**Hand-over note: battery depot robot**

A purchasing body for regional electricity utilities is about to tender robots for its battery storage depots. Staff there pull rack modules by hand with a hoist, which is slow and has hurt people. They want a floor-mounted six-axis robot arm with a gripper for the modules. With the other operators who will follow, we plan for 500 a year.

**The work**
- Module: 760 long, 460 wide, 286 high, 110 kg. Its front has a handle in the middle and a 22 mm mounting ear on each side.
- Bays hold a module by ledges at its sides. Between the ledges 360 mm is free, and 160 mm below the module.
- Bay floors lie 0.4 to 2.0 m above the hall floor. Racks stand all round the arm, and the level tool flange works 1.9 m from its centre.
- Other tools will follow: 360 kg at the flange, gripper included, with the load's centre 300 mm out from the flange. Pallet places need 2.4 m from the arm's centre to the wrist's.
- Every axis reaches 100 degrees a second. Positions repeat within 0.5 mm.

**The site**
- Floor space 1300 mm square. Everything that stands on it weighs 2100 kg at most.
- The depot's forklift, with forks 100 by 40 mm, must be able to move the arm.
- Dusty hall, IP54. 400 V three-phase, air at 6 bar. Our usual controller stands in its own cabinet.
- Tool flange to ISO 9409-1-160-11-M12.
- The utilities do their own repairs. Bearings and seals should be sold by standard number, by more than one maker.

**Price**
They budget 90,000 euros without the controller, so our build cost has to stay near 45,000.

We machine, cut gears, weld, form sheet and assemble in house. Regular suppliers do castings of all kinds, forgings, extrusions, mouldings, printed parts, heat treatment and coating.

**Design reasoning**

## What the racks and the load ask

The gripper puts a module's underside 809 mm below the wrist centre, so bays at 0.4 and 2.0 m need wrist heights of 1.21 and 2.81 m. The links are 1050 and 1250 mm, with a 200 mm offset at the elbow. At the elbow's limit, shoulder to wrist is 2.30 m.

With the base on the floor, the shoulder is 0.85 m up, and at the top bay the arm reaches only √(2.30² − 1.96²) + 0.37 = 1.57 m. A 550 mm pedestal lifts the shoulder to 1.40 m and gives 2.18 m.

## Holding 360 kg at arm's length

At full reach I estimate 8.0 kNm for the lower arm and 7.2 kNm for the forearm. The payload alone gives the lower arm 360 × 9.81 × 1.02 = 3.6 kNm.

| Elbow drive | Shoulder motor at 228:1 | Verdict |
|---|---|---|
| Motor and reducer at the elbow (133 kg) | (8.0 + 7.2 + 1.3 kNm) / 228 = 72 Nm | Over the motor's 40 Nm; needs a balancer |
| The same, with a balancer | Must take over 7 kNm | One more heavy part to maintain |
| Motor at the shoulder, with crank and rear link | 8.0 kNm / 228 = 35 Nm | Chosen |

The link takes the forearm's moment past the lower arm to a second, identical motor. The price is elbow travel: 59 degrees one way from square and 67 the other, between buffers.

The ratio has a narrow window. The forearm needs up to 8.6 kNm with a load far out, so at least 8600 / 40 = 215:1. A top speed of 100 degrees a second at 4000 rpm allows 240:1 at most. I take 228:1.

| Axis | Needs | Has, rated / peak |
|---|---|---|
| J1 | To start 360 × 2.4² = 2070 kg m², and the arm | 3.9 / 9.75 kNm |
| J2 | 8.0 kNm | 7.7 / 20 kNm; 9.1 kNm at rest |
| J3 | 8.6 kNm | 7.7 / 20 kNm; 9.1 kNm at rest |
| J4, J5 | 360 × 9.81 × 0.57 = 2.0 kNm | 2.33 / 5.8 kNm |
| J6 | Module: 110 × 9.81 × 0.29 = 0.31 kNm | 1.28 / 3.2 kNm |

The rated figures of J2 and J3 count 15% gearing loss. At rest the gearing loses nothing, so J2 holds with 12% in hand. J3 has only 6%, on an estimate, so it isn't shown to hold until its moment is worked out from weighed parts, with the load's centre straight ahead of the wrist. Above 9.1 kNm it needs a larger motor.

## The crank's poor angle

With the elbow 66 degrees open, the 330 mm crank has a lever of only 330 × cos 66° = 134 mm. The link then carries 8.6 / 0.134 = 64 kN at rest and 20 / 0.134 = 149 kN at peak. Its bar, 64 by 36 at its narrowest, sees about 66 MPa there. Higher up it widens to one side, and it flares into the eyes; in both places bending adds to the pull. Each eye has two taper roller bearings 32012 on a flanged pin.

## Three motors for a slim wrist

Motors in the wrist would send their power cables round J4's 720 degrees. I put all three behind the elbow, where they drive three coaxial shafts through 2:1 spur pairs. Bevel gears carry J5 and J6 round the corner.

The spur teeth are hobbed, hardened and polished, not ground, which saves money. Each mesh therefore has 0.09 modules of backlash. At the waist that is 0.225 / 120 / 40 × 2655 = 0.12 mm at full reach. In J6's train three spur meshes add up: (0.225 / 75 + 2 × 0.18 / 28) / 57 × 670 = 0.19 mm at the module's far end, and 0.33 mm with the sled out. The gears will be louder than ground ones.

## Getting a module into its bay

A fixed fork would carry the module's centre 790 mm ahead of the flange axis in every swing. Instead the module rides on a sled, 290 mm ahead, and an air cylinder pushes it out by 500 mm at the rack. It then ends clear of the frame above it. The fork's front guide blocks together carry 1079 × 395 / 130 = 3.3 kN.

A hook enters the handle as the robot rises 30 mm, and two swing clamps pull the ears back against it. The sled moves only with both clamps open.

## Standing on the slab

J2 and J3 at peak together put 40 kNm on the pedestal. With the arm upright, J2's thrust of 20 / 1.05 = 19 kN, 1.40 m up, adds 27 kNm. Across its diagonal, 1.43 m between anchor groups, that is 47 kN per foot, or 16 kN for each of three M16 anchors, before dead weight relieves them.

## Materials and processes at 500 a year

Welded boxes would need many seams and still have to be machined all over. Aluminium castings cost more, and iron stays within the mass limit once base and turret are at least 60 kg lighter. So the links are ductile iron, sand cast, with 1.5 degrees of draft and 3 mm on machined faces.

| Pieces | Material | Process |
|---|---|---|
| Base, turret, discs, arms, crank, link, wrist | Ductile iron | Sand cast, milled; the link austempered before its bores are finished |
| Wrist cover | Aluminium A356 | Sand cast, milled |
| Pedestal | S235 tube and plate | Sawn, laser-cut, welded; top faced after welding |
| Shafts, pins | 42CrMo4 | Turned, ground; splines hobbed |
| Spur gears | 42CrMo4 | Hobbed, hardened, tumbled |
| Gripper plates | Aluminium 6061-T6 | Laser-cut, drilled, tapped |
| Covers, brackets | Sheet steel | Laser-cut, some bent |
| Slide rails | HDPE | Sawn strip, milled |

Laser-cut plates spare the gripper moulds and dies; it needs only drilling jigs.

Bought: six servo motors in two sizes, six cycloidal reducers with their own main bearings, bevel gears, tool changer, cylinders, guides, valves and sensors.

## Cables that must twist

The motor cables rise through the waist's 90 mm tube. Between two clamps they hang loose for 652 mm, so J1's 185 degrees each way twist them by 284 degrees a metre. Thin single cores and pairs bear that.

From the elbow on, air and bus for the gripper run outside. A 1800 mm conduit loop takes J4, a 600 mm bow J5, and a rotary feed-through J6.

## Assembly and repair

The pedestal is anchored first, then come base, waist reducer and turret. Lower arm and crank go in together between the cheeks, and the shoulder reducers enter from outside. The wrist is built and shimmed on the bench, then slides in with the two inner shafts. Once the conduit and 24 neck screws are off, it comes out the same way, while its three drive wheels stay in the forearm. Every gear room has grease ports.

## Check against the brief

| Target | Verdict |
|---|---|
| 360 kg, centre 300 mm out | Holding torque is shown for J2, 8.0 of 9.1 kNm, but not yet for J3; J2 and J3 run above their rated figures, and J3 above its reducer's 8.0 kNm, so heating and reducer life are to be worked out for the depots' duty cycle, then tested |
| Wrist at 2.4 m | Met, 2.65 m |
| Bays 0.4 to 2.0 m, at 1.9 m | Met; 2.18 m at the top bay |
| Racks all round | Met, 370 degrees |
| Bay opening 360 by 160 | Met; the sled is 320 wide, and the fork needs 139 below the module |
| 100 degrees a second | Met as top speed, J3 exactly; at rated torque the motors keep up only a third to a half |
| Repeat within 0.5 mm | To be tested |
| 1300 mm square | Met, 1160 over the feet; above them, an elbow on the connector panel's air union leads the hose aside, within about 600 of the centre, since straight out it would loop to about 700, 50 too far. The plugs on the panel's sockets aren't drawn; they and their cables have 74 left, so side-entry hoods must be chosen to fit |
| 2100 kg | Missed by 20 with 360 kg at the flange, 2120 by estimate; with this gripper it is 1850, or 1960 with a module. Base and turret must lose at least 60 kg, 40 of it in hand for castings that come out heavy; which walls can give that has to be worked out |
| Forks 100 by 40 | Met; 120 by 84 clear past the screw heads |
| IP54 | To be tested; lids rely on liquid gasket |
| 400 V, 6 bar, own cabinet | Met |
| ISO flange | Met for hole circle, threads, pilot, pin and the outside of 200; the feed-through round it is bored 204 |
| Standard bearings and seals | Missed in part: the reducers and other bought units have their own; would the utilities accept whole units as spares? |
| Build cost | Not costed; iron castings, unground teeth and laser-cut gripper plates serve it, but the parts list must be priced against the 45,000 euros before release |

Weak spots and trade-offs:
- At the link's peak force I estimate that the shoulder between the bearings in its eye would just reach yield at its edge in plain ductile iron, whose usual grades yield at 250 to 370 MPa. The link alone holds up the forearm, so it is to be austempered to a yield of 600 MPa, 1.6 times the highest of these. The eye still needs a test.
- With J4 at its very end the conduit bends to a radius of about 78 mm, where 145 is usual. Work there shortens its life, so the loop must be lengthened or its holders moved until it keeps 145.
- Near the ends of J5 the gripper can reach the arm, so collision zones must still be set in the controller to keep the two apart.
- J1 has seats for a fixed stop but none fitted, since a stop would cut its full travel. A swinging one would not and must be fitted, since an overrun would tear the 400 V cables. It has to give way for 5 degrees on each side of the base's seat, and then, at full reach and 110 degrees a second, catch at least 360 × 2.655² × 1.92² / 2 = 4.7 kJ from the 360 kg alone, over two and a half times what one of the lower arm's buffers takes.

The model lacks these changes; all five hold up its release:

1. Size J1's swinging stop and its buffers.
2. Work out the anchors' depth for the depot's slab, once the utilities give its thickness and concrete.
3. Re-weigh the arm with lighter castings, and work out J3's moment from that.
4. Give J4's conduit its full bend radius.
5. Specify the rear link as austempered; it is still listed as plain ductile iron.

design.py (build123d, millimetres) builds the pieces and their assembly, and ends with product, the parts list, where each made piece names the folder of its shop programs. Part 1 of 6:

FILE: design.py
"""Six-axis 360 kg robot with a parallel link to the elbow, on its pedestal, with a battery gripper."""

import functools
import math
from typing import NamedTuple

from build123d import *


# ---------------------------------------------------------------- axes and pose
STAND_HIGH = 550
SHOULDER_OUT, SHOULDER_UP = 370, 850
ARM_LONG = 1050
ELBOW_OFFSET, FOREARM_LONG = 200, 1250
FLANGE_OUT = 270
CRANK_LONG = 330
BASE_TURN, ARM_LEAN, FOREARM_DIP, TOOL_TURN = 12, -2, 20.5, 65

# ---------------------------------------------------------------- shop sizes
DRAFT, STOCK = 1.5, 3  # degrees on castings; metal left on faces that are machined
PLAY, SLIP, GRIP, TIGHT = 0.1, 0.02, 0.04, 0.01  # on diameter: round a spigot; round one that sets a gear's centre; in a press fit; on a bearing's ring or a motor's shaft
SHIM = 0.5  # peeled to set the preload of a pair of taper roller bearings, or the mesh of a mitre gear
DISC_RING, COVER_RING, MAIN_RING, WRIST_RING = (222, 3), (204, 2), (125, 3), (116, 2)  # O-rings
LEAD_IN, SKIM = 0.8, 42  # chamfer at a bore's mouth; what one cutter sweeps on the diameter of a cored bore
PITCH = {3: 0.5, 4: 0.7, 5: 0.8, 6: 1, 8: 1.25, 10: 1.5, 12: 1.75, 14: 2, 16: 2, 20: 2.5}
CLEAR = {3: 3.4, 4: 4.5, 5: 5.5, 6: 6.6, 8: 9, 10: 11, 12: 13.5, 14: 15.5, 16: 17.5, 20: 22}  # ISO 273
HEAD = {3: 5.5, 4: 7, 5: 8.5, 6: 10, 8: 13, 10: 16, 12: 18, 14: 21, 16: 24, 20: 30}  # ISO 4762, and ISO 4017 across flats
DOWEL, PLATE_DOWEL, BASE_PIN = (12, 28), (8, 20), (20, 60)  # ISO 2338
GAUGE_PIN, GAUGE_R = 8, 224  # a pin through two links, or a fixture on the wrist base, finds each axis's zero; its radius at the shoulder

# ---------------------------------------------------------------- travel of the main axes, and their stops
LEAN_RANGE, DIP_RANGE, ELBOW_RANGE = (-76, 77), (-91, 135), (-59, 67)  # from buffer to buffer; the controller stops a degree short
BUFFER_D, BUFFER_HIGH, BUFFER_STUD = 40, 15, 12  # at the elbow
# Polyurethane on a steel plate: length, thickness, pitch of its screws. Squeezed to half, the arm's takes about 1700 J and the crank's 900
ARM_BUFFER, CRANK_BUFFER, LUG_PAD, PAD_WIDE, PAD_PLATE = (100, 60, 60), (54, 60, 26), (54, 12, 26), 50, 4
HORN_R, LUG_R, STOP_OUT = 233, 226, 222
ARM_LUG_TURNS, CHEEK_LUGS, LUG_SET = (24, 4), ((-24, -10), (13, 27)), 15  # degrees up from the back and the front; how far the arm's lugs are set back

# ---------------------------------------------------------------- pedestal
STAND_WIDE, STAND_TUBE, STAND_WALL = 950, 100, 6
CORNER_WIDE, CORNER_STOCK, CORNER_THICK = 350, 25, 23
FOOT_WIDE, FOOT_THICK, FOOT_SHIFT = 230, 15, 40
BRACE_TUBE, BRACE_WALL, BRACE_UP = 60, 4, 110

# ---------------------------------------------------------------- base and waist (z from the base's underside)
BASE_LONG, BASE_WIDE, BASE_PLATE, BASE_HIGH, BASE_WALL = 640, 530, 40, 215, 18
BASE_SIDE, BASE_BACK, BOX_WIDE, BOX_HIGH, ARCH_HIGH = 284, 545, 380, 212, 186
BOX_FRONT, ENTRY_AT = 300, (-85, 70)  # the wall that shuts the connector box, and its cable entry
COVER_THICK = 3
WAIST_RING_D, WAIST_RING_HIGH, WAIST_SPIGOT_D = 480, 60, 416
WAIST_CARRIER_D, WAIST_TOP = 390, 290
WAIST_MODULE, WAIST_PINION, WAIST_WHEEL, WAIST_FACE = 2.5, 24, 96, 22
WAIST_GEAR_UP, WAIST_MOTOR_UP, WAIST_MOTOR_TURN = 295, 410, 118
TUBE_D, TUBE_BORE, TUBE_FOOT, TUBE_COLLAR = 100, 90, 160, 185
RISE_ENDS = [(0, 0, 108), (-20, -60, 748)]  # the two clamps between which the cables twist with J1
POST_PITCH, POST_REACH = 22, 69  # from screw to screw in a cable post's foot, and from its clamp's middle to the first

# ---------------------------------------------------------------- turret and shoulder (y from the middle plane)
TURRET_FOOT_D, TURRET_UNDER, TURRET_FLOOR, TURRET_WALL = 574, 283, 342, 18
SILL_BACK, SILL_TOP, WEB_AT, WEB_TOP = -174, 452, 205, 420  # the cheeks' inner walls, and the web between them
DRUM_D, DRUM_BORE, CHEEK_IN, CHEEK_OUT, APRON_UP = 496, 404, 225, 300, 655
DISC_D, DISC_THICK, DISC_HUB = 476, 18, 30
HUB_D, HUB_IN, HUB_OUT = 410, 120, 165
REDUCER_D, REDUCER_SPIGOT_D, REDUCER_CARRIER_D, REDUCER_FLANGE = 395, 330, 296, 40
POCKET_WIDE, POCKET_HIGH, POCKET_LONG, POCKET_WALL, POCKET_UP = 200, 100, 130, 8, 408
POCKETS = [(345, CHEEK_OUT), (-112, 252)]  # x, and the y of the face that each pair is screwed to

# ---------------------------------------------------------------- lower arm, link and elbow
ARM_HALF, ARM_FRONT, ARM_BACK, ARM_WALL, ARM_NOTCH = 160, 175, 92, 14, 85
FORK_IN, EAR_OUT, EAR_D, CAP_D, CAP_THICK = 135, 222, 172, 160, 8
PROP_BEARING, PROP_AT, PROP_FLOAT, PROP_PLAY = (150, 210, 28), 97, 2, 0.04  # 61930, whose outer ring slides in the crank's G7 bore
ELBOW_BEARING, ELBOW_SEAL, ELBOW_BEARING_AT = (70, 110, 25), (85, 110, 12), 175  # 32014
ELBOW_HALF, ELBOW_BORES, ELBOW_LAND, LEVER_IN = 130, (76, 74), 62, 75
LINK_MIDDLE, LINK_WIDE, LINK_THICK, EYE_WIDE, EYE_D = 25, 64, 36, 80, 124
FLARE_WIDE, FLARE_LONG, FLARE_R = 116, 75, 100  # the link's bar widens into each eye
LINK_BEARING, LINK_SEAL, LINK_BEARINGS_AT = (60, 95, 23), (70, 95, 10), (2, 32)  # 32012
PIN_D, PIN_FLANGE_D, PIN_FLANGE, PIN_ROOT, PIN_SEAT = 72, 112, 12, 1.2, 162
LINK_SHIM = 1  # peeled from 2 to suit the measured stack, which is up to 0.5 over its nominal width
CRANK_IN, CRANK_TIP, LEVER_THICK = 92, 70, 54

# ---------------------------------------------------------------- forearm (x from the elbow)
CASE_BACK, MOTOR_PLATE, LOBE_R, CASE_WALL = -205, 20, 82, 18
FOREARM_END, FOREARM_WALL = 855, 13
DRIVE_MODULE, DRIVE_PINION, DRIVE_WHEEL, DRIVE_FACE = 2.5, 30, 60, 18
GEAR_AT = {4: -148, 5: -172, 6: -196}  # rear faces of the spur pairs
SHAFTS = {4: (50, 41), 5: (35, 25), 6: (20, 0)}  # outside and bore
SPLINE_MODULE, RELIEF = 1, 0.2  # involute splines; a shaft is so much under size beside its seats
RUN_OUT, HUB_PILOT = 10, 2  # the undercut in which a spline's hob runs out; how far a hub also sits on the seat behind it
SNAP_RINGS = {20: (19.2, 1.2, 1.75), 25: (24.2, 1.2, 1.75), 35: (34, 1.5, 2.3), 50: (49, 1.5, 2.3), 42: (43.2, 1.5, -2.3), 47: (48.2, 1.5, -2.3)}  # SW and SB: groove, thickness, width
WHEEL_BEARING, PLATE_BEARING, WHEEL_FLOAT = (45, 58, 7), (30, 47, 13), 0.3  # 61809 between the wheels, 3906 in the motor plate
STEADY_LONG, STEADY_PLAY, STEADY_AT = 20, 0.3, 500  # a loose bush halfway along the turn shaft keeps it from whirling
TUBE_BEARING, TUBE_SEAL, BULKHEAD_AT, FRONT_WALL_AT = (50, 80, 16), (50, 68, 8), -118, 814  # 6010
ROLL_RING_D, ROLL_RING, ROLL_SPIGOT_D, ROLL_CARRIER_D, ROLL_LONG = 310, 30, 250, 230, 100

# ---------------------------------------------------------------- wrist (from the wrist centre)
NECK_FLANGE_D, NECK_FLANGE, HEAD_D, HEAD_HALF = 260, 40, 170, 62
NECK_BEARING = (35, 55, 10)  # 61907
BEND_RING_D, BEND_RING, BEND_SEAT, BEND_SPIGOT_D, BEND_CARRIER_D, COVER_OUT = 252, 15, 100, 206, 168, 175
CHEEK_WIDE, GEAR_FLOOR, GEAR_LID, SKIRT_OUT = 156, 84, 116, 121
CROSS_DROP, CROSS_MODULE, CROSS_TEETH, IDLER_TEETH, CROSS_FACE, CROSS_GEAR_AT = 128, 2, 28, 36, 14, 98
BIG_MITRE, SMALL_MITRE = (3, 30, 15, 78), (3, 20, 14, 42)  # module, teeth, face, mounting distance with the shim
BIG_MITRE_FRONT, SMALL_MITRE_FRONT = 60, 23  # from the apex to the face that the snap ring holds
SMALL_BEARING, TRUNNION_BEARING = (20, 42, 12), (65, 90, 13)  # 6004 and 61913
IDLER_BEARING, IDLER_SPIGOT = (25, 47, 16), (30, 8)  # double-row 3005, 11 kN static, under 4.7 kN from both meshes
TURN_SEAT, TURN_RING_D, TURN_RING, TURN_SPIGOT_D = 172, 236, 34, 120

# ---------------------------------------------------------------- gripper (z from the tool flange)
FLANGE_D, FLANGE_PILOT, FLANGE_CIRCLE, PILOT_HIGH = 200, 100, 160, 6  # ISO 9409-1-160-11-M12
ADAPTER_THICK, CHANGER_HIGH, CHANGER_D, TRAY_D = 30, 100, 320, 400
SWIVEL_D, SWIVEL_BORE, SWIVEL_SEAM, SWIVEL_MIDDLE, SWIVEL_TOP = 260, 204, -8, 7, 21  # the rotary feed-through round the flange
ROOF_THICK, FRAME_THICK, FRAME_OUT, FRAME_BACK, FRAME_THROAT = 20, 15, 265, -354, -240
FRAME_TOP = -(ADAPTER_THICK + CHANGER_HIGH + ROOF_THICK)
JAW_UNDER, HEEL_UNDER, FORK_TOP, FORK_UNDER, FORK_TIP, TAIL_END, TAIL_THICK = -245, -632, -574, -648, 570, -593, 20
DOUBLER_OUT, RIB_OUT = 215, 62
RIB_IN, RIB_THROAT = RIB_OUT - FRAME_THICK, -150
RAIL_HIGH, RAIL_BED, RAIL_WIDE, RAIL_LIP, RAIL_LONG, RAIL_MIDDLE, RAIL_UNDER = 32, 22, 76, 14, 470, 140, -562
TIE_D = 25
MODULE, MODULE_FRONT, MODULE_EAR = (760, 460, 286), -90, (3, 22)
MODULE_UNDER = RAIL_UNDER + RAIL_BED + 1
SLED_BACK, SLED_LONG, SLED_WIDE, SLED_THICK, KEEL_HIGH = -140, 700, 320, 12, 32  # the sled carries the module out past the rails' tips
GUIDE_RAIL, GUIDE_HIGH, GUIDE_PITCH, GUIDE_UP, GUIDES_AT = 15, 28, 60, -574, (395, 525)  # profile rail of size 15
PULL_STROKE, CLAMP_STROKE, CLAMP_SWING = 500, 20, 90

X, Y, Z = Vector(1, 0, 0), Vector(0, 1, 0), Vector(0, 0, 1)
SIDES = (-1, 1)


# ================================================================ sketches and forms
def on(at, way):
    """The plane through a point that looks one way; its x is toward X, or Y if it looks along X."""
    toward = Y if abs(way.X) > 0.9 else X
    return Plane(origin=at, x_dir=toward - way * toward.dot(way), z_dir=way)


def side_plane(y):
    """The plane at y in which a side view (x, z) is drawn."""
    return Plane.XZ.offset(-y)


def polar(r, degrees):
    return r * math.cos(math.radians(degrees)), r * math.sin(math.radians(degrees))


def beside(r, degrees, y=0):
    """A point at y, by its radius and angle in the side view."""
    x, z = polar(r, degrees)
    return Vector(x, y, z)


def ring(d, count, start=0):
    return [polar(d / 2, start + 360 * k / count) for k in range(count)]


def grid(wide, high):
    return [(i * wide / 2, j * high / 2) for i in SIDES for j in SIDES]


def outline(*corners):
    """A face through corners (x, y) or (x, y, radius)."""
    points, edges, ends = [Vector(c[0], c[1]) for c in corners], [], []
    for k, (corner, p) in enumerate(zip(corners, points)):
        a, b = (points[k - 1] - p).normalized(), (points[(k + 1) % len(points)] - p).normalized()
        if len(corner) < 3:
            ends.append((p, None, p))
            continue
        half = math.acos(a.dot(b)) / 2
        back = corner[2] / math.tan(half)
        ends.append((p + a * back, p + (a + b).normalized() * corner[2] * (1 / math.sin(half) - 1), p + b * back))
    for (start, middle, end), following in zip(ends, ends[1:] + ends[:1]):
        if middle is not None:
            edges.append(Edge.make_three_point_arc(start, middle, end))
        if (following[0] - end).length > 1e-6:
            edges.append(Edge.make_line(end, following[0]))
    return Face(Wire(edges))


def oblong(x0, x1, y0, y1, r):
    return outline((x0, y0, r), (x1, y0, r), (x1, y1, r), (x0, y1, r))


def belt(*circles):
    """The face inside a belt that runs anticlockwise round circles (x, y, radius)."""
    leaves = [math.degrees(math.atan2(b[1] - a[1], b[0] - a[0]) - math.acos((a[2] - b[2]) / math.dist(a[:2], b[:2])))
              for a, b in zip(circles, circles[1:] + circles[:1])]
    arcs = []
    for k, (x, y, r) in enumerate(circles):
        wrap = (leaves[k] - leaves[k - 1]) % 360
        arcs.append([Vector(x, y) + Vector(*polar(r, leaves[k - 1] + wrap * f)) for f in (0, 0.5, 1)])
    return Face(Wire([e for a, b in zip(arcs, arcs[1:] + arcs[:1]) for e in (Edge.make_three_point_arc(*a), Edge.make_line(a[2], b[0]))]))


def prism(face, plane, long):
    return Solid.extrude(plane * face, plane.z_dir * long)


def spun(*corners, at=(0, 0, 0), way=Z):
    """A solid of revolution from corners (radius, height) or (radius, height, fillet)."""
    return Solid.revolve(on(at, way).location * (Plane.XZ * outline(*corners)), 360, Axis(at, way))


def rod(d, start, end, at=(0, 0, 0), way=Z):
    return Solid.make_cylinder(d / 2, end - start, on(Vector(at) + way * start, way))


def boss(d, high, at, way, sunk=6, slope=12):
    """A cast boss whose top, d across, stands high above a point."""
    return spun((0, -sunk), (d / 2 + (high + sunk) * math.tan(math.radians(slope)), -sunk), (d / 2, high, 2), (0, high), at=at, way=way)


def drafted(face, plane, up, down=0, edge=0, draft=DRAFT):
    """A cast slab that narrows both ways from its parting plane, with rounded edges."""
    halves = []
    for way, high in ((plane.z_dir, up), (-plane.z_dir, down)):
        if high:
            start = plane * face
            half = Solid.extrude_taper(start if start.normal_at().dot(way) > 0 else -start, way * high, draft)
            halves.append(half.fillet(edge, half.faces().sort_by(Axis((0, 0, 0), way))[-1].edges()) if edge else half)
    return halves[0].fuse(*halves[1:]) if len(halves) > 1 else halves[0]


def eased(rows, count):
    """Rows at even steps of their first number, on curves that never overshoot the given ones."""
    rates = [[(v - u) / (b[0] - a[0]) for u, v in zip(a, b)] for a, b in zip(rows, rows[1:])]
    slopes = [rates[0], *([2 * p * q / (p + q) if p * q > 0 else 0 for p, q in zip(a, b)] for a, b in zip(rates, rates[1:])), rates[-1]]
    out = []
    for i in range(count):
        x = rows[0][0] + (rows[-1][0] - rows[0][0]) * i / (count - 1)
        k = max(k for k in range(len(rates)) if rows[k][0] <= x)
        h = rows[k + 1][0] - rows[k][0]
        t = (x - rows[k][0]) / h
        out.append([(1 + 2 * t) * (1 - t) ** 2 * a + t * (1 - t) ** 2 * h * p + t * t * (3 - 2 * t) * b + t * t * (t - 1) * h * q
                    for a, b, p, q in zip(rows[k], rows[k + 1], slopes[k], slopes[k + 1])])
    return out


def lofted(faces, ruled=False):
    return Solid.make_loft([face.outer_wire() for face in faces], ruled)


def both_sides(half):
    return half.fuse(half.mirror(Plane.XZ))


def cut(*solids):
    add(list(solids), mode=Mode.SUBTRACT)


def blend(piece, radius):
    """Fillets the seam that the last feature left."""
    fillet(piece.edges(Select.NEW), radius)


# ================================================================ machined features
class Seat(NamedTuple):
    """A round face or bore: its floor's centre, the way it opens, its diameter and depth, and what is left in its middle."""
    at: tuple
    way: Vector
    d: float
    deep: float
    middle: float = 0
    lead_in: float = 0

    def solids(self):
        r, c = self.d / 2, self.lead_in
        mouth = [(r, self.deep - c), (r + c + 1, self.deep + 1)] if c else [(r, self.deep)]
        return [spun((self.middle / 2, 0), (r, 0), *mouth, (self.middle / 2, mouth[-1][1]), at=self.at, way=self.way)]


class Pad(NamedTuple):
    """A milled face or pocket with round corners."""
    at: tuple
    way: Vector
    wide: float
    high: float
    deep: float
    corner: float = 11

    def solids(self):
        return [prism(oblong(-self.wide / 2, self.wide / 2, -self.high / 2, self.high / 2, self.corner), on(self.at, self.way), self.deep)]


class Holes(NamedTuple):
    """Drilled, tapped or reamed holes in a face; sink is the diameter and height of a counterbore or spot face above that face."""
    at: tuple
    way: Vector
    spots: list
    d: float
    deep: float
    tapped: bool = False
    sink: tuple = ()
    reamed: bool = False

    @property
    def drill(self):
        """The drill's diameter, and the depth of its full diameter."""
        return (self.d - PITCH[self.d], self.deep + 2.5 * PITCH[self.d]) if self.tapped else (self.d, self.deep)

    def places(self, lift=0):
        return [on(self.at, self.way).location * Pos(u, v, lift) for u, v in self.spots]

    def solids(self):
        d, deep = self.drill
        wall = [(0, -deep - d / 2 * math.tan(math.radians(31 if self.reamed else 20))), (d / 2, -deep)]
        wall += [(d / 2, -self.deep), (self.d / 2, -self.deep)] if self.tapped else []
        wall += [(self.d / 2, 0), (self.sink[0] / 2, 0), (self.sink[0] / 2, self.sink[1])] if self.sink else [(self.d / 2, 1)]
        hole = spun(*wall, (0, wall[-1][1]))
        return [place * hole for place in self.places()]


def tapped(at, way, spots, d, deep, sink=()):
    return Holes(at, way, spots, d, deep, True, sink)


def reamed(at, way, spots, d, deep):
    return Holes(at, way, spots, d, deep, reamed=True)


def port(at, way, deep, thread=12, passage=6):
    """A grease port: the thread for its plug, and the passage behind it."""
    return [tapped(at, way, CENTRE, 8, thread), Holes(at, way, CENTRE, passage, deep)]


def clearance(at, way, spots, d, deep, sunk=0):
    return Holes(at, way, spots, CLEAR[d], deep, False, (HEAD[d] + 2, sunk) if sunk else ())


def faced(at, way, d, middle=0):
    return Seat(at, way, d, STOCK + 1, middle)


def bore(mouth, way, d, deep, middle=0):
    return Seat(tuple(Vector(mouth) - way * deep), way, d, deep, middle, LEAD_IN)


def cored(mouth, way, d, deep):
    return bore(mouth, way, d, deep, d - SKIM)


def groove(at, way, d, cord):
    """For an O-ring in a face: squeezed by a fifth, and filled to two thirds."""
    return Seat(tuple(Vector(at) - way * 0.8 * cord), way, d + 2.8 * cord, cord, d - 0.2 * cord)


def machine(features):
    """Cuts faces and bores, then holes."""
    for kinds in ((Seat, Pad), Holes):
        if solids := [solid for f in features if isinstance(f, kinds) for solid in f.solids()]:
            add(solids, mode=Mode.SUBTRACT, clean=False)


CENTRE = [(0, 0)]


# ================================================================ base
BASE_BOLTS = Holes((0, 0, BASE_PLATE - 2), Z, grid(420, 474) + grid(530, 428), CLEAR[20], BASE_PLATE, sink=(38, 13))
WAIST_CASE_SCREWS = tapped((0, 0, BASE_HIGH), Z, ring(450, 24, 7.5), 12, 24)
PANEL_UP, SIDE_COVER_UP = 108, 100
PANEL_SCREWS = tapped((-BASE_BACK, 0, PANEL_UP), -X, grid(336, 160) + [(0, -80), (0, 80)], 6, 12)
SIDE_COVER_SCREWS = [tapped((0, s * BASE_SIDE, SIDE_COVER_UP), Y * s, grid(196, 132), 8, 14) for s in SIDES]
BASE_PIN_SPOTS = [(s * BASE_LONG / 2, s * 215) for s in (1, -1)]
SOCKET_SPOTS = grid(130, 32)  # Han 24 B
ENTRY_SCREWS = tapped((-BOX_FRONT, *ENTRY_AT), -X, SOCKET_SPOTS, 5, 10)
FLOOR_POST_SCREWS = tapped((POST_REACH, 0, BASE_WALL), Z, [(0, 0), (POST_PITCH, 0)], 6, 10)
# Earth points, and the seat of the cable entry, are masked from the paint
BOX_EARTHS = tapped((-BOX_FRONT, 70, 110), -X, [(u, 0) for u in (-40, 0, 40)], 6, 11)
PLATE_EARTH, STAND_EARTH = tapped((-160, 248, BASE_PLATE), Z, CENTRE, 6, 12), (-160, 330)
WAIST_GAUGE_SPOT = [(-20, -268)]
# Seats for J1's stop block and dog. A fixed block would cut the full travel; a swinging one must be fitted, and is still to be sized
BASE_STOP_SEAT, TURRET_STOP_SEAT = tapped((-450, 0, BOX_HIGH + 3), Z, [(0, -30), (0, 30)], 16, 24), tapped((450, 0, 347), -Z, [(0, -30), (0, 30)], 16, 24)
BASE_SOLE = [Pad((-110, s * 146, 0), -Z, 920, 320, STOCK) for s in SIDES]
BASE_CUTS = [
    *(Seat((x, y, BASE_PLATE + 1), -Z, BASE_PIN[0] + SLIP, BASE_PLATE + 2) for x, y in BASE_PIN_SPOTS),
    faced((0, 0, BASE_HIGH), Z, 500, 400),
    cored((0, 0, BASE_HIGH), Z, WAIST_SPIGOT_D, 44),
    BASE_BOLTS, WAIST_CASE_SCREWS]
BASE_JIG = [PANEL_SCREWS, *SIDE_COVER_SCREWS, ENTRY_SCREWS, FLOOR_POST_SCREWS, BOX_EARTHS, PLATE_EARTH, BASE_STOP_SEAT, reamed((0, 0, ARCH_HIGH), Z, WAIST_GAUGE_SPOT, GAUGE_PIN, 16),
            Holes((0, 0, 0), -Z, CENTRE, 10, BASE_WALL + 1)]  # a drain


def arch(wide, high, r, under=-STOCK):
    lean = (high - under) * math.tan(math.radians(DRAFT))
    return outline((-wide / 2, under), (wide / 2, under), (wide / 2 - lean, high, r), (-wide / 2 + lean, high, r))


@functools.cache
def base_outside():
    x, y = BASE_LONG / 2, BASE_WIDE / 2
    half = [(x - 32, 70, 20), (x, 110, 20), (x, y - 30, 20), (x - 30, y, 20), (30 - x, y, 20), (-x, y - 30, 20)]
    with BuildPart() as base:
        add(drafted(outline(*half, *((u, -v, r) for u, v, r in half[::-1])), Plane.XY.offset(-STOCK), BASE_PLATE + STOCK, edge=5))
        add(spun((0, 0), (281, 0), (278, 100, 220), (245, 196, 30), (244, BASE_HIGH + STOCK), (0, BASE_HIGH + STOCK)))
        add(prism(arch(240, ARCH_HIGH, 12), side_plane(BASE_SIDE), 2 * BASE_SIDE))
        blend(base, 6)
        ramp = prism(outline((-BASE_BACK - 9, -9), (-150, -9), (-150, 165), (-246, 165, 20), (-294, 230), (-BASE_BACK - 9, 230)), side_plane(BOX_WIDE), 2 * BOX_WIDE)
        add(prism(arch(BOX_WIDE, BOX_HIGH, 14), Plane.YZ.offset(-BASE_BACK), BASE_BACK - 160) & ramp)
        add(prism(arch(BOX_WIDE + 8, BOX_HIGH + 4, 16), Plane.YZ.offset(-BASE_BACK), 55))
        add([boss(34, 0, place.position, Z) for place in BASE_STOP_SEAT.places()])
        add(lofted([up(z) * oblong(190, front, -half, half, 8) for z, front, half in ((BASE_PLATE - 6, x - 34, 124), (BASE_PLATE + 22, x - 36, 64))]))  # rib across the plate's front
    return base.part


@functools.cache
def base_room():
    """The dome's hollow over its floor, the connector box behind its wall, and the two side windows."""
    with BuildPart() as room:
        add(spun((0, BASE_WALL), (262, BASE_WALL, 8), (260, 97, 200), (234, 175, 8), (WAIST_SPIGOT_D / 2 - STOCK, 175), (WAIST_SPIGOT_D / 2 - STOCK, 235), (0, 235)))
        add(prism(outline((22 - BASE_BACK, BASE_WALL, 8), (-130, BASE_WALL), (-130, 149), (-256, 149, 20), (-292, 196, 12), (22 - BASE_BACK, 196, 8)), side_plane(168), 336))
        cut(Solid.make_box(16, BOX_WIDE, BOX_HIGH, Plane((-BOX_FRONT, -BOX_WIDE / 2, 0))))
        cut(prism(oblong(-22, 22, -52, 52, 20), on(BASE_STOP_SEAT.at, -Z), 38))
        add(prism(oblong(-56, 56, -23, 23, 6), on(ENTRY_SCREWS.at, X), 16))
        add(prism(oblong(-155, 155, PANEL_UP - 68, PANEL_UP + 68, 14), Plane.YZ.offset(-BASE_BACK - 20), 60))
        add(prism(oblong(-82, 82, SIDE_COVER_UP - 52, SIDE_COVER_UP + 52, 12), side_plane(BASE_SIDE + 20), 2 * BASE_SIDE + 40))
    return room.part


def make_base():
    with BuildPart() as base:
        add(base_outside())
        cut(base_room())
        machine(BASE_SOLE + BASE_CUTS + BASE_JIG)
    return base.part


# ================================================================ turret
WAIST_CENTRES = WAIST_MODULE * (WAIST_PINION + WAIST_WHEEL) / 2
WAIST_MOTOR_AT = (*polar(WAIST_CENTRES, WAIST_MOTOR_TURN), WAIST_MOTOR_UP)
WAIST_SEAL, WAIST_SEAL_UP = (TUBE_D, 120, 12), 346
WAIST_CARRIER_SPOTS = [polar(165, WAIST_MOTOR_TURN + 52 + 14 * k) for k in range(20)]
WAIST_CARRIER_SCREWS = clearance((0, 0, TURRET_FLOOR - 2), Z, WAIST_CARRIER_SPOTS, 16, TURRET_FLOOR - WAIST_TOP, 6)
WAIST_DOWEL_TURN = WAIST_MOTOR_TURN + 36
WAIST_DOWEL_SPOT = [polar(165, WAIST_DOWEL_TURN)]
WAIST_MOTOR_SCREWS = tapped(WAIST_MOTOR_AT, Z, ring(200, 4, 45), 12, 22)
DISC_SPOTS = ring(440, 12, 15)
DISC_SCREWS = [tapped((SHOULDER_OUT, s * CHEEK_OUT, SHOULDER_UP), Y * s, DISC_SPOTS, 16, 32) for s in SIDES]
POCKET_SPOTS = [(-28, 0), (28, 0)]
POCKET_SCREWS = [tapped((x, s * y, POCKET_UP), Y * s, POCKET_SPOTS, 16, 32) for s in SIDES for x, y in POCKETS]
WAIST_GREASE = tapped((0, 0, TURRET_FLOOR), Z, [polar(105, 185), polar(105, 280)], 8, 22)
TURRET_POST_SCREWS = tapped((112, 22, TURRET_FLOOR), Z, [(0, 0), (0, -22)], 6, 10)
RISER_POST_SCREWS = tapped((*RISE_ENDS[1][:2], TURRET_FLOOR), Z, [(-POST_REACH, 0), (-POST_REACH - POST_PITCH, 0)], 6, 10)
SHOULDER_AT = Vector(SHOULDER_OUT, 0, SHOULDER_UP)
# The lower arm's lugs meet a horn under the near drum, the crank's dogs the two lugs on the far one: the angles of the horn's two seats, and the y where horn and lugs begin
HORN = (-180 - ARM_LUG_TURNS[0] - LEAN_RANGE[0], ARM_LUG_TURNS[1] - LEAN_RANGE[1])
HORN_IN, LUG_IN = STOP_OUT - ARM_BUFFER[0], STOP_OUT - LUG_PAD[0]


def pad_screws(size, centre, r, angle, side, y, sunk=0):
    """The seat of a buffer that looks one way round the shoulder, sunk behind the radius at an angle."""
    way = beside(1, angle + 90 * side)
    row = on((0, 0, 0), way).to_local_coords(Y * size[2] / 2)
    return tapped(centre + beside(r, angle, y) - way * sunk, way, [(s * row.X, s * row.Y) for s in SIDES], 6, 12)


HORN_SCREWS = [pad_screws(ARM_BUFFER, SHOULDER_AT, HORN_R, angle, s, -(HORN_IN + STOP_OUT) / 2, ARM_BUFFER[1] - LUG_SET) for angle, s in zip(HORN, SIDES)]
LUG_SCREWS = [pad_screws(LUG_PAD, SHOULDER_AT, LUG_R, angle, s, (LUG_IN + STOP_OUT) / 2) for angle, s in zip((CHEEK_LUGS[0][0], CHEEK_LUGS[1][1]), SIDES)]
CHEEK_WINDOW = (135, 535)
CHEEK_TIE_SCREWS = [tapped((195, s * (CHEEK_OUT - 4), 640), Y * s, CENTRE, 6, 10) for s in SIDES]
CHEEK_BOSSES = [tapped((SHOULDER_OUT + DRUM_D / 2 + 6, s * 262, SHOULDER_UP), X, [(0, -30), (0, 30)], 10, 16) for s in SIDES]
CHEEK_BACK_BOSS = tapped((-4, -268, 519), -X, CENTRE, 8, 12)
MARK_TURN, MARK_SPOTS = -85, [(-14, -9), (-14, 9)]
MARK_PLACE = Rot(0, 0, MARK_TURN) * Pos(256, 0, TURRET_UNDER) * Rot(0, 180, 0)
MARK_SCREWS = tapped((0, 0, TURRET_UNDER), -Z, [(p.X, -p.Y) for p in ((MARK_PLACE * Pos(*spot)).position for spot in MARK_SPOTS)], 5, 10)
TURRET_CUTS = [
    *(f for s, screws in zip(SIDES, DISC_SCREWS) for f in (
        faced(screws.at, Y * s, 488, 388), cored(screws.at, Y * s, DRUM_BORE, CHEEK_OUT - CHEEK_IN + 2), screws)),
    *(f for screws in POCKET_SCREWS for f in (Pad(screws.at, screws.way, 150, 104, STOCK + 1), screws)),
    bore((0, 0, TURRET_UNDER), -Z, WAIST_CARRIER_D, WAIST_TOP - TURRET_UNDER, 250),
    WAIST_CARRIER_SCREWS,
    Seat((0, 0, WAIST_SEAL_UP), -Z, WAIST_SEAL[1], 26, 76),
    Pad(WAIST_MOTOR_AT, Z, 179, 179, STOCK + 1, 21), bore(WAIST_MOTOR_AT, Z, 114.3, 12, 70), groove(WAIST_MOTOR_AT, Z, *MAIN_RING), WAIST_MOTOR_SCREWS]
TURRET_JIG = [WAIST_GREASE, TURRET_POST_SCREWS, *CHEEK_TIE_SCREWS, *CHEEK_BOSSES, *HORN_SCREWS, *LUG_SCREWS, TURRET_STOP_SEAT, RISER_POST_SCREWS, MARK_SCREWS, CHEEK_BACK_BOSS,
              reamed((0, 0, WAIST_TOP), -Z, [(x, -y) for x, y in WAIST_DOWEL_SPOT], DOWEL[0] + SLIP, DOWEL[1] / 2 + 2),
              reamed((0, 0, TURRET_UNDER), -Z, [(x, -y) for x, y in WAIST_GAUGE_SPOT], GAUGE_PIN, 52),
              *(reamed(SHOULDER_AT + (-s * GAUGE_R, s * CHEEK_OUT, 0), Y * s, CENTRE, GAUGE_PIN, CHEEK_OUT - CHEEK_IN + 2) for s in SIDES)]


def tub(wall):
    """One half of the turret's body: a drum over a floor, and an apron that sweeps back toward the cheek."""
    half, sections = CHEEK_OUT - 4 - wall, []
    for k in range(7):
        y = half * k / 6
        sweep_back = ((y + wall / 2 * k / 6) / CHEEK_OUT) ** 4
        grow = (CHEEK_OUT - y) * math.tan(math.radians(1.2)) - wall
        sections.append(side_plane(y) * belt(
            (45, 362, 32 + grow), (385 - 72 * sweep_back, 375, 42 + grow), (388 - 56 * sweep_back, 640 + 50 * sweep_back, 205 + grow),
            (SHOULDER_OUT, SHOULDER_UP, DRUM_D / 2 + grow), (72, 470, 60 + grow)))
    return lofted(sections)


def ledge(*rows):
    """A bar across the turret through rows (y, x0, x1, z0, z1, corner)."""
    rows = [(-r[0], *r[1:]) for r in rows[:0:-1]] + list(rows)
    return lofted([side_plane(r[0]) * oblong(*r[1:]) for r in rows], ruled=True)


@functools.cache
def turret_outside():
    half = tub(0)
    with BuildPart() as turret:
        add(both_sides(half.fillet(7, half.faces().sort_by(Axis.Y)[-1].edges())))
        add(spun((0, TURRET_UNDER), (TURRET_FOOT_D / 2, TURRET_UNDER, 4), (TURRET_FOOT_D / 2, 318, 10), (235, TURRET_FLOOR + 4), (0, TURRET_FLOOR + 4)))
        add(rod(TURRET_FOOT_D - 8, 300, TURRET_FLOOR + 2) & Solid.make_box(300, 600, 100, Plane((14, -300, TURRET_UNDER))))
        add(ledge((0, 250, 506, 350, 412, 10), (130, 254, 500, 353, 409, 10), (290, 270, 408, 357, 405, 10)))
        add(ledge((0, 380, 516, 346, 500, 22), (80, 383, 513, 348, 497, 22), (150, 390, 470, 362, 440, 22)))
        for s, bosses in zip(SIDES, CHEEK_BOSSES):
            add(boss(DISC_D, STOCK, (SHOULDER_OUT, s * CHEEK_OUT, SHOULDER_UP), Y * s, slope=3))
            for x, y in POCKETS:
                low, root = (POCKET_UP - 46, 70) if x > 0 else (TURRET_UNDER + 22, 27)
                pad = oblong(x - 62, x + 62, low, POCKET_UP + 46, 12)
                add(drafted(pad, side_plane(s * (y - root)), *(0, root + STOCK)[::s]))
            add([boss(26, 0, place.position, X, sunk=14) for place in bosses.places()])
            add(sill(s))
        add(drafted(Pos(*CHEEK_BACK_BOSS.at[::2]) * oblong(0, 46, -14, 14, 6), side_plane(4 - CHEEK_IN), 64, edge=4))
        add(waist_tower())
    return turret.part


def sill(side):
    """A cheek's inner wall runs back over the foot to the rear pocket's pad."""
    return prism(oblong(SILL_BACK + 20, 60, TURRET_UNDER + 22, SILL_TOP, 6), side_plane(side * CHEEK_IN), -side * TURRET_WALL)


def stop_block(low, high, y0, y1):
    """Part of a ring round the shoulder, between two angles."""
    section = Plane(SHOULDER_AT, beside(1, low), beside(1, low + 90)) * oblong(DRUM_BORE / 2 + 1, DRUM_D / 2, y0, y1, 4)
    return Solid.revolve(section, high - low, Axis(SHOULDER_AT, -Y))


def between_pads(seats, centre, inner, outer):
    """The side view of a block between two buffers' seats and two radii."""
    low, high = [[seat.at - centre + seat.way.cross(Y) * s * reach for reach in (-60, 90)] for seat, s in zip(seats, SIDES[::-1])]
    return (outline(*((p.X, p.Z) for p in low + high[::-1])) & Face(Wire.make_circle(outer), [Wire.make_circle(inner)])).face()


def stop_blocks():
    horn = Pos(SHOULDER_AT) * prism(between_pads(HORN_SCREWS, SHOULDER_AT, HUB_D / 2 + 5, 270), side_plane(-HORN_IN), CHEEK_IN + 12 - HORN_IN)
    return [horn, *(stop_block(*lug, LUG_IN, CHEEK_IN + 12) for lug in CHEEK_LUGS)]


def waist_tower():
    """The waist motor's seat: a neck that flares to its square flange, beside the plane in which the rear link swings."""
    rows = [(TURRET_FLOOR - 12, 66, 55), (WAIST_MOTOR_UP - 62, 66, 55), (WAIST_MOTOR_UP - 32, 88, 20), (WAIST_MOTOR_UP + STOCK, 88, 20)]
    return lofted([Pos(*WAIST_MOTOR_AT[:2], z) * oblong(-half, half, -half, half, r) for z, half, r in rows], ruled=True)


@functools.cache
def turret_trough():
    """What lies between the cheeks, and the pockets in them."""
    above_floor = Solid.make_box(1200, 800, 900, Plane((-400, -400, TURRET_FLOOR)))
    with BuildPart() as room:
        add(both_sides(tub(TURRET_WALL)) & above_floor)
        for s in SIDES:
            cut(rod(DRUM_D - 8, CHEEK_IN, CHEEK_OUT, (SHOULDER_OUT, 0, SHOULDER_UP), Y * s))
            cut(prism(outline((490, 630, 10), (620, 630), (620, 800), (500, 700)), side_plane(s * CHEEK_IN), -s * 75))
            inner_wall = oblong(-20, 640, 300, 900, 10) - oblong(100, 175, 495, 585, 30) - oblong(250, 400, 440, 560, 50)
            cut(prism(inner_wall, side_plane(s * CHEEK_IN), -s * TURRET_WALL))
        gap = outline((-45, TURRET_FLOOR), (300, TURRET_FLOOR), (470, APRON_UP), (470, 1130), (-45, 1130))
        add(prism(gap, side_plane(CHEEK_IN), 2 * CHEEK_IN))
        add(prism(outline((-CHEEK_IN, APRON_UP, 25), (CHEEK_IN, APRON_UP, 25), (CHEEK_IN, 1130), (-CHEEK_IN, 1130)), Plane.YZ.offset(450), 210))
        add(Solid.make_box(260, 376, 60, Plane((-295, -188, TURRET_FLOOR))))
        add(prism(oblong(390, 494, 386, 500, 14), side_plane(85), 170))
        add(rod(DRUM_BORE - 2 * STOCK, -CHEEK_OUT - 25, CHEEK_OUT + 25, (SHOULDER_OUT, 0, SHOULDER_UP), Y))
        x, z = CHEEK_WINDOW
        add(prism(oblong(x - 32, x + 32, z - 30, z + 30, 14), side_plane(CHEEK_OUT + 15), 2 * CHEEK_OUT + 30))
        cut(waist_tower(), rod(140, TURRET_FLOOR - 5, WAIST_SEAL_UP + 10))
        cut(prism(oblong(WEB_AT, WEB_AT + TURRET_WALL, 320, WEB_TOP, 8), side_plane(CHEEK_OUT), 2 * CHEEK_OUT))
        cut(*stop_blocks())
    return room.part


@functools.cache
def turret_gear_room():
    with BuildPart() as room:
        add(spun((0, 265), (WAIST_CARRIER_D / 2 - STOCK, 265), (WAIST_CARRIER_D / 2 - STOCK, WAIST_TOP - STOCK), (128, WAIST_TOP - STOCK),
                 (128, 323, 4), (54, 323), (54, 365), (0, 365)))
        add(spun((0, 275), (38, 275), (38, 330), (50, 345), (50, WAIST_MOTOR_UP + 15), (0, WAIST_MOTOR_UP + 15), at=(*WAIST_MOTOR_AT[:2], 0)))
    return room.part


def make_turret():
    with BuildPart() as turret:
        add(turret_outside())
        cut(turret_trough())
        cut(turret_gear_room())
        machine(TURRET_CUTS + TURRET_JIG)
    return turret.part


# ================================================================ shoulder disc (z = 0 on the cheek)
CARRIER_SPOTS = [polar(130, quarter * 90 + 15 * k) for quarter in range(4) for k in range(-2, 3)]
DISC_MOTOR_SEAT = 48
DISC_RIM_HOLES = clearance((0, 0, DISC_THICK - 1), Z, DISC_SPOTS, 16, DISC_THICK + 1, 4)
DISC_CARRIER_HOLES = clearance((0, 0, DISC_HUB - 1), Z, CARRIER_SPOTS, 16, DISC_HUB + 1, 4)
DISC_MOTOR_SCREWS = tapped((0, 0, DISC_MOTOR_SEAT), Z, ring(200, 4, 45), 12, 22)
DISC_BOSSES = tapped((0, 0, DISC_THICK + 7), Z, [polar(186, a) for a in (22, 70, 112, 202, 248, 290)], 8, 12)
DISC_GREASE = tapped((0, 0, DISC_HUB - 1), Z, [(0, -103), (0, 103)], 8, DISC_HUB + 2, (16, 4))
DISC_CUTS = [
    Seat((0, 0, 0), -Z, DISC_D + 30, 12, DRUM_BORE - PLAY), faced((0, 0, -8), -Z, DRUM_BORE + 10, REDUCER_CARRIER_D - 16),
    bore((0, 0, -8), -Z, REDUCER_CARRIER_D, 8, 180), groove((0, 0, 0), -Z, *DISC_RING),
    Seat((0, 0, 5), -Z, 214, 6, 170),  # opens the grease ports to the reducer
    faced((0, 0, DISC_MOTOR_SEAT), Z, 250, 70), bore((0, 0, DISC_MOTOR_SEAT), Z, 114.3, 12, 70), groove((0, 0, DISC_MOTOR_SEAT), Z, *MAIN_RING),
    DISC_RIM_HOLES, DISC_CARRIER_HOLES, DISC_MOTOR_SCREWS, DISC_BOSSES, DISC_GREASE,
    Holes((0, 0, DISC_THICK), Z, ring(2 * GAUGE_R, 6), GAUGE_PIN + 2, DISC_THICK + 1)]


@functools.cache
def shoulder_disc_outside():
    spigot, pilot = DRUM_BORE / 2 + STOCK, REDUCER_CARRIER_D / 2 - STOCK
    with BuildPart() as disc:
        add(spun((0, -STOCK), (pilot - 1, -STOCK), (pilot, -8 - STOCK), (spigot, -8 - STOCK), (spigot + 1, -STOCK), (DISC_D / 2, -STOCK),
                 (DISC_D / 2 - 1, DISC_THICK, 3), (158, DISC_THICK, 5), (152, DISC_HUB, 4), (0, DISC_HUB)))
        add(drafted(oblong(-89, 89, -89, 89, 20), Plane.XY.offset(DISC_THICK), DISC_MOTOR_SEAT + STOCK - DISC_THICK))
        blend(disc, 3)
        add([boss(28, 0, place.position, Z, sunk=10, slope=25) for place in DISC_BOSSES.places()])
    return disc.part


def shoulder_disc_room():
    return spun((0, -25), (98, -25), (96, 4, 6), (78, 20, 6), (48, 20, 4), (48, DISC_MOTOR_SEAT + 20), (0, DISC_MOTOR_SEAT + 20))


def make_shoulder_disc():
    with BuildPart() as disc:
        add(shoulder_disc_outside())
        cut(shoulder_disc_room())
        machine(DISC_CUTS)
    return disc.part


# ================================================================ lower arm (origin on the shoulder axis, z toward the elbow)
HUB_SPOTS = ring(362, 24, 7.5)
CAP_SPOTS = ring(140, 4, 45)
CAP_SCREWS = [tapped((0, s * EAR_OUT, ARM_LONG), Y * s, CAP_SPOTS, 8, 18) for s in SIDES]
ARM_BOSSES = tapped((0, -ARM_HALF - 10, 0), -Y, [(-28, 818), (58, 766), (-56, 722), (12, 676), (-20, 302), (56, 296), (130, 272)], 10, 15)
ARM_FAR_BOSSES = tapped((0, ARM_HALF + 10, 0), Y, [(x, -z) for x, z in ARM_BOSSES.spots[1:4:2]], 10, 15)
ARM_BACK_BOSSES = tapped((-ARM_BACK - 12, -146, 0), -X, [(0, -333), (0, -964)], 6, 10)
ARM_WINDOWS = [(235, 400), (515, 680)]  # in the back, for the cables
CABLE_SIDE = -78  # y of the cables along the lower arm
ARM_BRIDGE_SCREWS = [tapped((-ARM_BACK - 6, CABLE_SIDE, z), -X, [(-24, 0), (24, 0)], 6, 12) for z in (185, 730)]
ARM_EARTH = tapped((-ARM_BACK - 6, -22, 150), -X, CENTRE, 6, 12)
# The rear link's lower eye meets a buffer beside the link's bar when the elbow closes, its upper eye one in the relief when it opens
ARM_BUFFERS = [tapped(beside(CRANK_LONG, 180 + angle, LINK_MIDDLE + aside) + (EYE_D / 2 - draft + BUFFER_HIGH, 0, z), -X, CENTRE, 10, ARM_WALL + 6)
               for angle, z, aside, draft in zip(ELBOW_RANGE, (0, ARM_LONG), (-EYE_WIDE / 2, 0), (0.7, 0))]
EAR_PORT_TURN, EAR_PORT_AT = -60, 209
EAR_PORTS = [port(beside(91, EAR_PORT_TURN, s * EAR_PORT_AT) + Z * ARM_LONG, beside(1, EAR_PORT_TURN), 38) for s in SIDES]
HUB_PORTS = [port(beside(HUB_D / 2, 30 * s, s * (HUB_OUT - 11)), beside(1, 30 * s), 66) for s in SIDES]  # the shoulder reducers' outlets
ARM_JIG = [ARM_BOSSES, ARM_FAR_BOSSES, ARM_BACK_BOSSES, ARM_EARTH, *ARM_BRIDGE_SCREWS, *ARM_BUFFERS, *EAR_PORTS[0], *EAR_PORTS[1], *HUB_PORTS[0],
           reamed(beside(GAUGE_R, 15, 2 - STOP_OUT), -Y, CENTRE, GAUGE_PIN, 16)]


def hub_cuts(side):
    """The seat of a shoulder reducer's case."""
    face = (0, side * HUB_OUT, 0)
    return [faced(face, Y * side, HUB_D + 6, 280), bore(face, Y * side, REDUCER_SPIGOT_D, 10, 240), tapped(face, Y * side, HUB_SPOTS, 16, HUB_OUT - HUB_IN + 4)]


PROP_SPIGOT = Seat((0, PROP_AT, 0), Y, 194, PROP_BEARING[2] + STOCK, PROP_BEARING[0] + TIGHT)
ARM_CUTS = [
    *hub_cuts(-1),
    *(f for screws in CAP_SCREWS for f in (faced(screws.at, screws.way, 190, 80), cored(screws.at, screws.way, ELBOW_BEARING[1] - TIGHT, EAR_OUT - ELBOW_BEARING_AT + 14), screws)),
    faced((0, PROP_AT + PROP_BEARING[2] - 1, 0), Y, 180, 96), PROP_SPIGOT]


def arm_beam(wall):
    """The box beam: straight behind, bellied in front, and stepped in on the crank's side."""
    front, back, top, half, notch = ARM_FRONT - wall, wall - ARM_BACK, ARM_LONG + ARM_BACK, ARM_HALF - wall, ARM_NOTCH - wall
    head = [(ARM_BACK, 886, 20), (back, 886, 20)] if wall else [(ARM_BACK, 935, 300), (ARM_BACK, top, 90), (back, top, 90)]
    side = outline((back, wall - 104, 90 - wall), (front, wall - 104, 30), (front, 650 - wall / 7, 300), *head)
    step = outline((notch, -200), (half + 40, -200), (half + 40, 460 + wall), (notch, 260 + wall / 3, 80))
    beam = drafted(side, side_plane(0), half, half).cut(prism(step, Plane.YZ.offset(-200), 500))
    flanks = [f for f in beam.faces() if abs(f.normal_at().Y) > 0.5]
    return beam.fillet(8 if wall else 18, [e for f in flanks for e in f.edges() if sum(e in g.edges() for g in flanks) == 1 or e.center().Y > half - 1])


def arm_reliefs(wall):
    """Hollows in the arm's back for the link's eye and the forearm's lever, with the elbow stretched"""
    floor = ARM_BUFFERS[1].at.X + wall
    eye = outline((-130, 622 - 1.4 * wall), (floor, 704 - 0.4 * wall, 40 + wall), (floor, 805, 100 + wall), (-130, 990 + 2.5 * wall))
    lever = outline((-130, 588 - 2.3 * wall), (40 + 1.1 * wall, 959), (-130, 959))
    return [prism(eye, side_plane(ARM_HALF + 10), ARM_HALF + 40 + wall), prism(lever, side_plane(FORK_IN + wall), FORK_IN - LEVER_IN + 6 + 2 * wall)]


def ear_flare(side):
    """The swell of the arm's flank toward an ear."""
    rows = [(ARM_HALF - 10, 800, 44, 80), (ARM_HALF + 14, 900, 52, 79), (ARM_HALF + 38, 990, 60, 78)]
    return lofted([side_plane(side * y) * belt((0, low, r), (0, ARM_LONG, ear)) for y, low, r, ear in rows])


def hub_flange(side):
    return spun((0, HUB_IN), (HUB_D / 2 + 1, HUB_IN, 5), (HUB_D / 2 - 0.5, HUB_OUT + STOCK), (0, HUB_OUT + STOCK), way=Y * side)


def hub_dish(side):
    """The grease room in front of a shoulder reducer."""
    return spun((0, HUB_OUT - 20), (140, HUB_OUT - 20, 5), (150, HUB_OUT + 10), (0, HUB_OUT + 10), way=Y * side)

def arm_lugs():
    """The two stop lugs, which reach from the hub over the reducer's flange."""
    lug = drafted(outline((150, LUG_SET, 6), (257, LUG_SET, 4), (257, 44, 6), (160, 165, 6)), side_plane(-HORN_IN), STOP_OUT - 2 - HORN_IN)
    lug = lug.cut(spun((0, HUB_OUT - 6), (HUB_D / 2 + 5, HUB_OUT - 6, 5), (HUB_D / 2 + 8, CHEEK_IN), (0, CHEEK_IN), way=-Y))
    rear, front = (Rot(0, -turn, 0) * lug for turn in ARM_LUG_TURNS)
    return [rear.mirror(Plane.YZ), front]


@functools.cache
def lower_arm_outside():
    with BuildPart() as arm:
        add(arm_beam(0))
        add(hub_flange(-1))
        add(arm_lugs())
        cut(hub_dish(-1))
        add([ear_flare(s) for s in SIDES])
        blend(arm, 6)
        add(boss(166, STOCK - 1, (0, PROP_AT + PROP_BEARING[2], 0), Y, sunk=60, slope=2))
        for s in SIDES:
            add(boss(EAR_D - 4, STOCK, (0, s * EAR_OUT, ARM_LONG), Y * s, sunk=EAR_OUT - FORK_IN - 5, slope=1.5))
        add([boss(30, 0, place.position, holes.way, sunk=16, slope=25) for holes in (ARM_BOSSES, ARM_FAR_BOSSES) for place in holes.places()])
        blend(arm, 5)
        add(drafted(oblong(-66, 66, 92, 240, 16), Plane.YZ.offset(ARM_FRONT - 6), 22, edge=4, draft=25))
        add([drafted(oblong(y - 22, y + 22, 588, 630, 12), Plane.YZ.offset(ARM_FRONT - 8), 16, edge=2, draft=25) for y in (-112, 112)])
        add([boss(18, 0, place.position, -X, sunk=14) for holes in (*ARM_BRIDGE_SCREWS, ARM_EARTH) for place in holes.places()])
        add(boss(BUFFER_D, 0, ARM_BUFFERS[0].at, -X, sunk=10))
        add([drafted(Pos(ARM_BACK_BOSSES.at[0], -v) * oblong(0, 30, -14, 14, 6), side_plane(-124), 34, edge=3) for _, v in ARM_BACK_BOSSES.spots])
        add([up(ARM_LONG) * Rot(0, -EAR_PORT_TURN, 0) * drafted(oblong(60, 92.5, -14, 14, 6), side_plane(s * (ARM_HALF - 8)), *(0, 68)[::s]) for s in SIDES])
    return arm.part


@functools.cache
def lower_arm_room():
    fork = outline((-80, 900, 30), (80, 900, 30), (FORK_IN, 950, 30), (FORK_IN, 1165), (-FORK_IN, 1165), (-FORK_IN, 950, 30))
    with BuildPart() as room:
        add(arm_beam(ARM_WALL))
        cut(rod(HUB_D, HUB_IN, HUB_OUT, way=-Y))
        for relief in arm_reliefs(ARM_WALL):
            cut(relief)
        add(prism(fork, Plane.YZ.offset(-115), 245))
        for relief in arm_reliefs(0):
            add(relief)
        add(prism(oblong(-50, 55, -70, 48, 25), Plane.XY.offset(860), 50))
        add([prism(oblong(CABLE_SIDE - 38, CABLE_SIDE + 38, low, high, 34), Plane.YZ.offset(-ARM_BACK - 20), 50) for low, high in ARM_WINDOWS])
        add(rod(112, 40, PROP_AT + 50, way=Y))
        add(rod(102, -EAR_OUT - 20, EAR_OUT + 20, (0, 0, ARM_LONG), Y))
    return room.part


def make_lower_arm():
    with BuildPart() as arm:
        add(lower_arm_outside())
        cut(lower_arm_room())
        machine(ARM_CUTS + ARM_JIG)
    return arm.part


# ================================================================ crank and rear link
PIN_SPOTS = ring(94, 8)
CRANK_PARTING, LINK_PARTING = HUB_IN + 8, LINK_MIDDLE - 1
PIN_SCREWS = tapped((-CRANK_LONG, PIN_SEAT, 0), Y, PIN_SPOTS, 8, 18)
PIN_SEAT_CUTS = [faced(PIN_SCREWS.at, Y, PIN_FLANGE_D + 8, 40), PIN_SCREWS]
CRANK_CUTS = [
    *hub_cuts(1),
    *PIN_SEAT_CUTS, cored(PIN_SCREWS.at, Y, PIN_D, 8), cored((-CRANK_LONG, LEVER_IN, 0), -Y, PIN_D, PIN_SEAT - LEVER_IN),
    bore((0, CRANK_IN, 0), -Y, PROP_BEARING[1] + PROP_PLAY, PROP_AT + PROP_BEARING[2] + PROP_FLOAT - CRANK_IN, 166)]
DOG_TURNS, DOG_OUT = (CHEEK_LUGS[0][0] + DIP_RANGE[0], CHEEK_LUGS[1][1] + DIP_RANGE[1]), STOP_OUT - 1
DOG_SCREWS = [pad_screws(CRANK_BUFFER, Vector(), LUG_R, angle, s, (LUG_IN + STOP_OUT) / 2, CRANK_BUFFER[1] + LUG_PAD[1]) for angle, s in zip(DOG_TURNS[::-1], SIDES)]
CRANK_JIG = [*HUB_PORTS[1], *DOG_SCREWS, reamed(beside(GAUGE_R, 210, DOG_OUT), Y, CENTRE, GAUGE_PIN, 16)]


def crank_dog():
    """A block that stands out beside the reducer with a buffer at each end, on a root that joins it to hub and web."""
    dog = prism(between_pads(DOG_SCREWS, Vector(), HUB_D / 2 + 5, 262), side_plane(DOG_OUT), DOG_OUT - CRANK_PARTING)
    root = outline((*polar(165, 180), 8), *((*polar(276, turn), 8) for turn in (180, 200, 218, 234)), (*polar(165, 245), 8))
    return [dog, drafted(root, side_plane(CRANK_PARTING), 6, PIN_SEAT - CRANK_PARTING)]
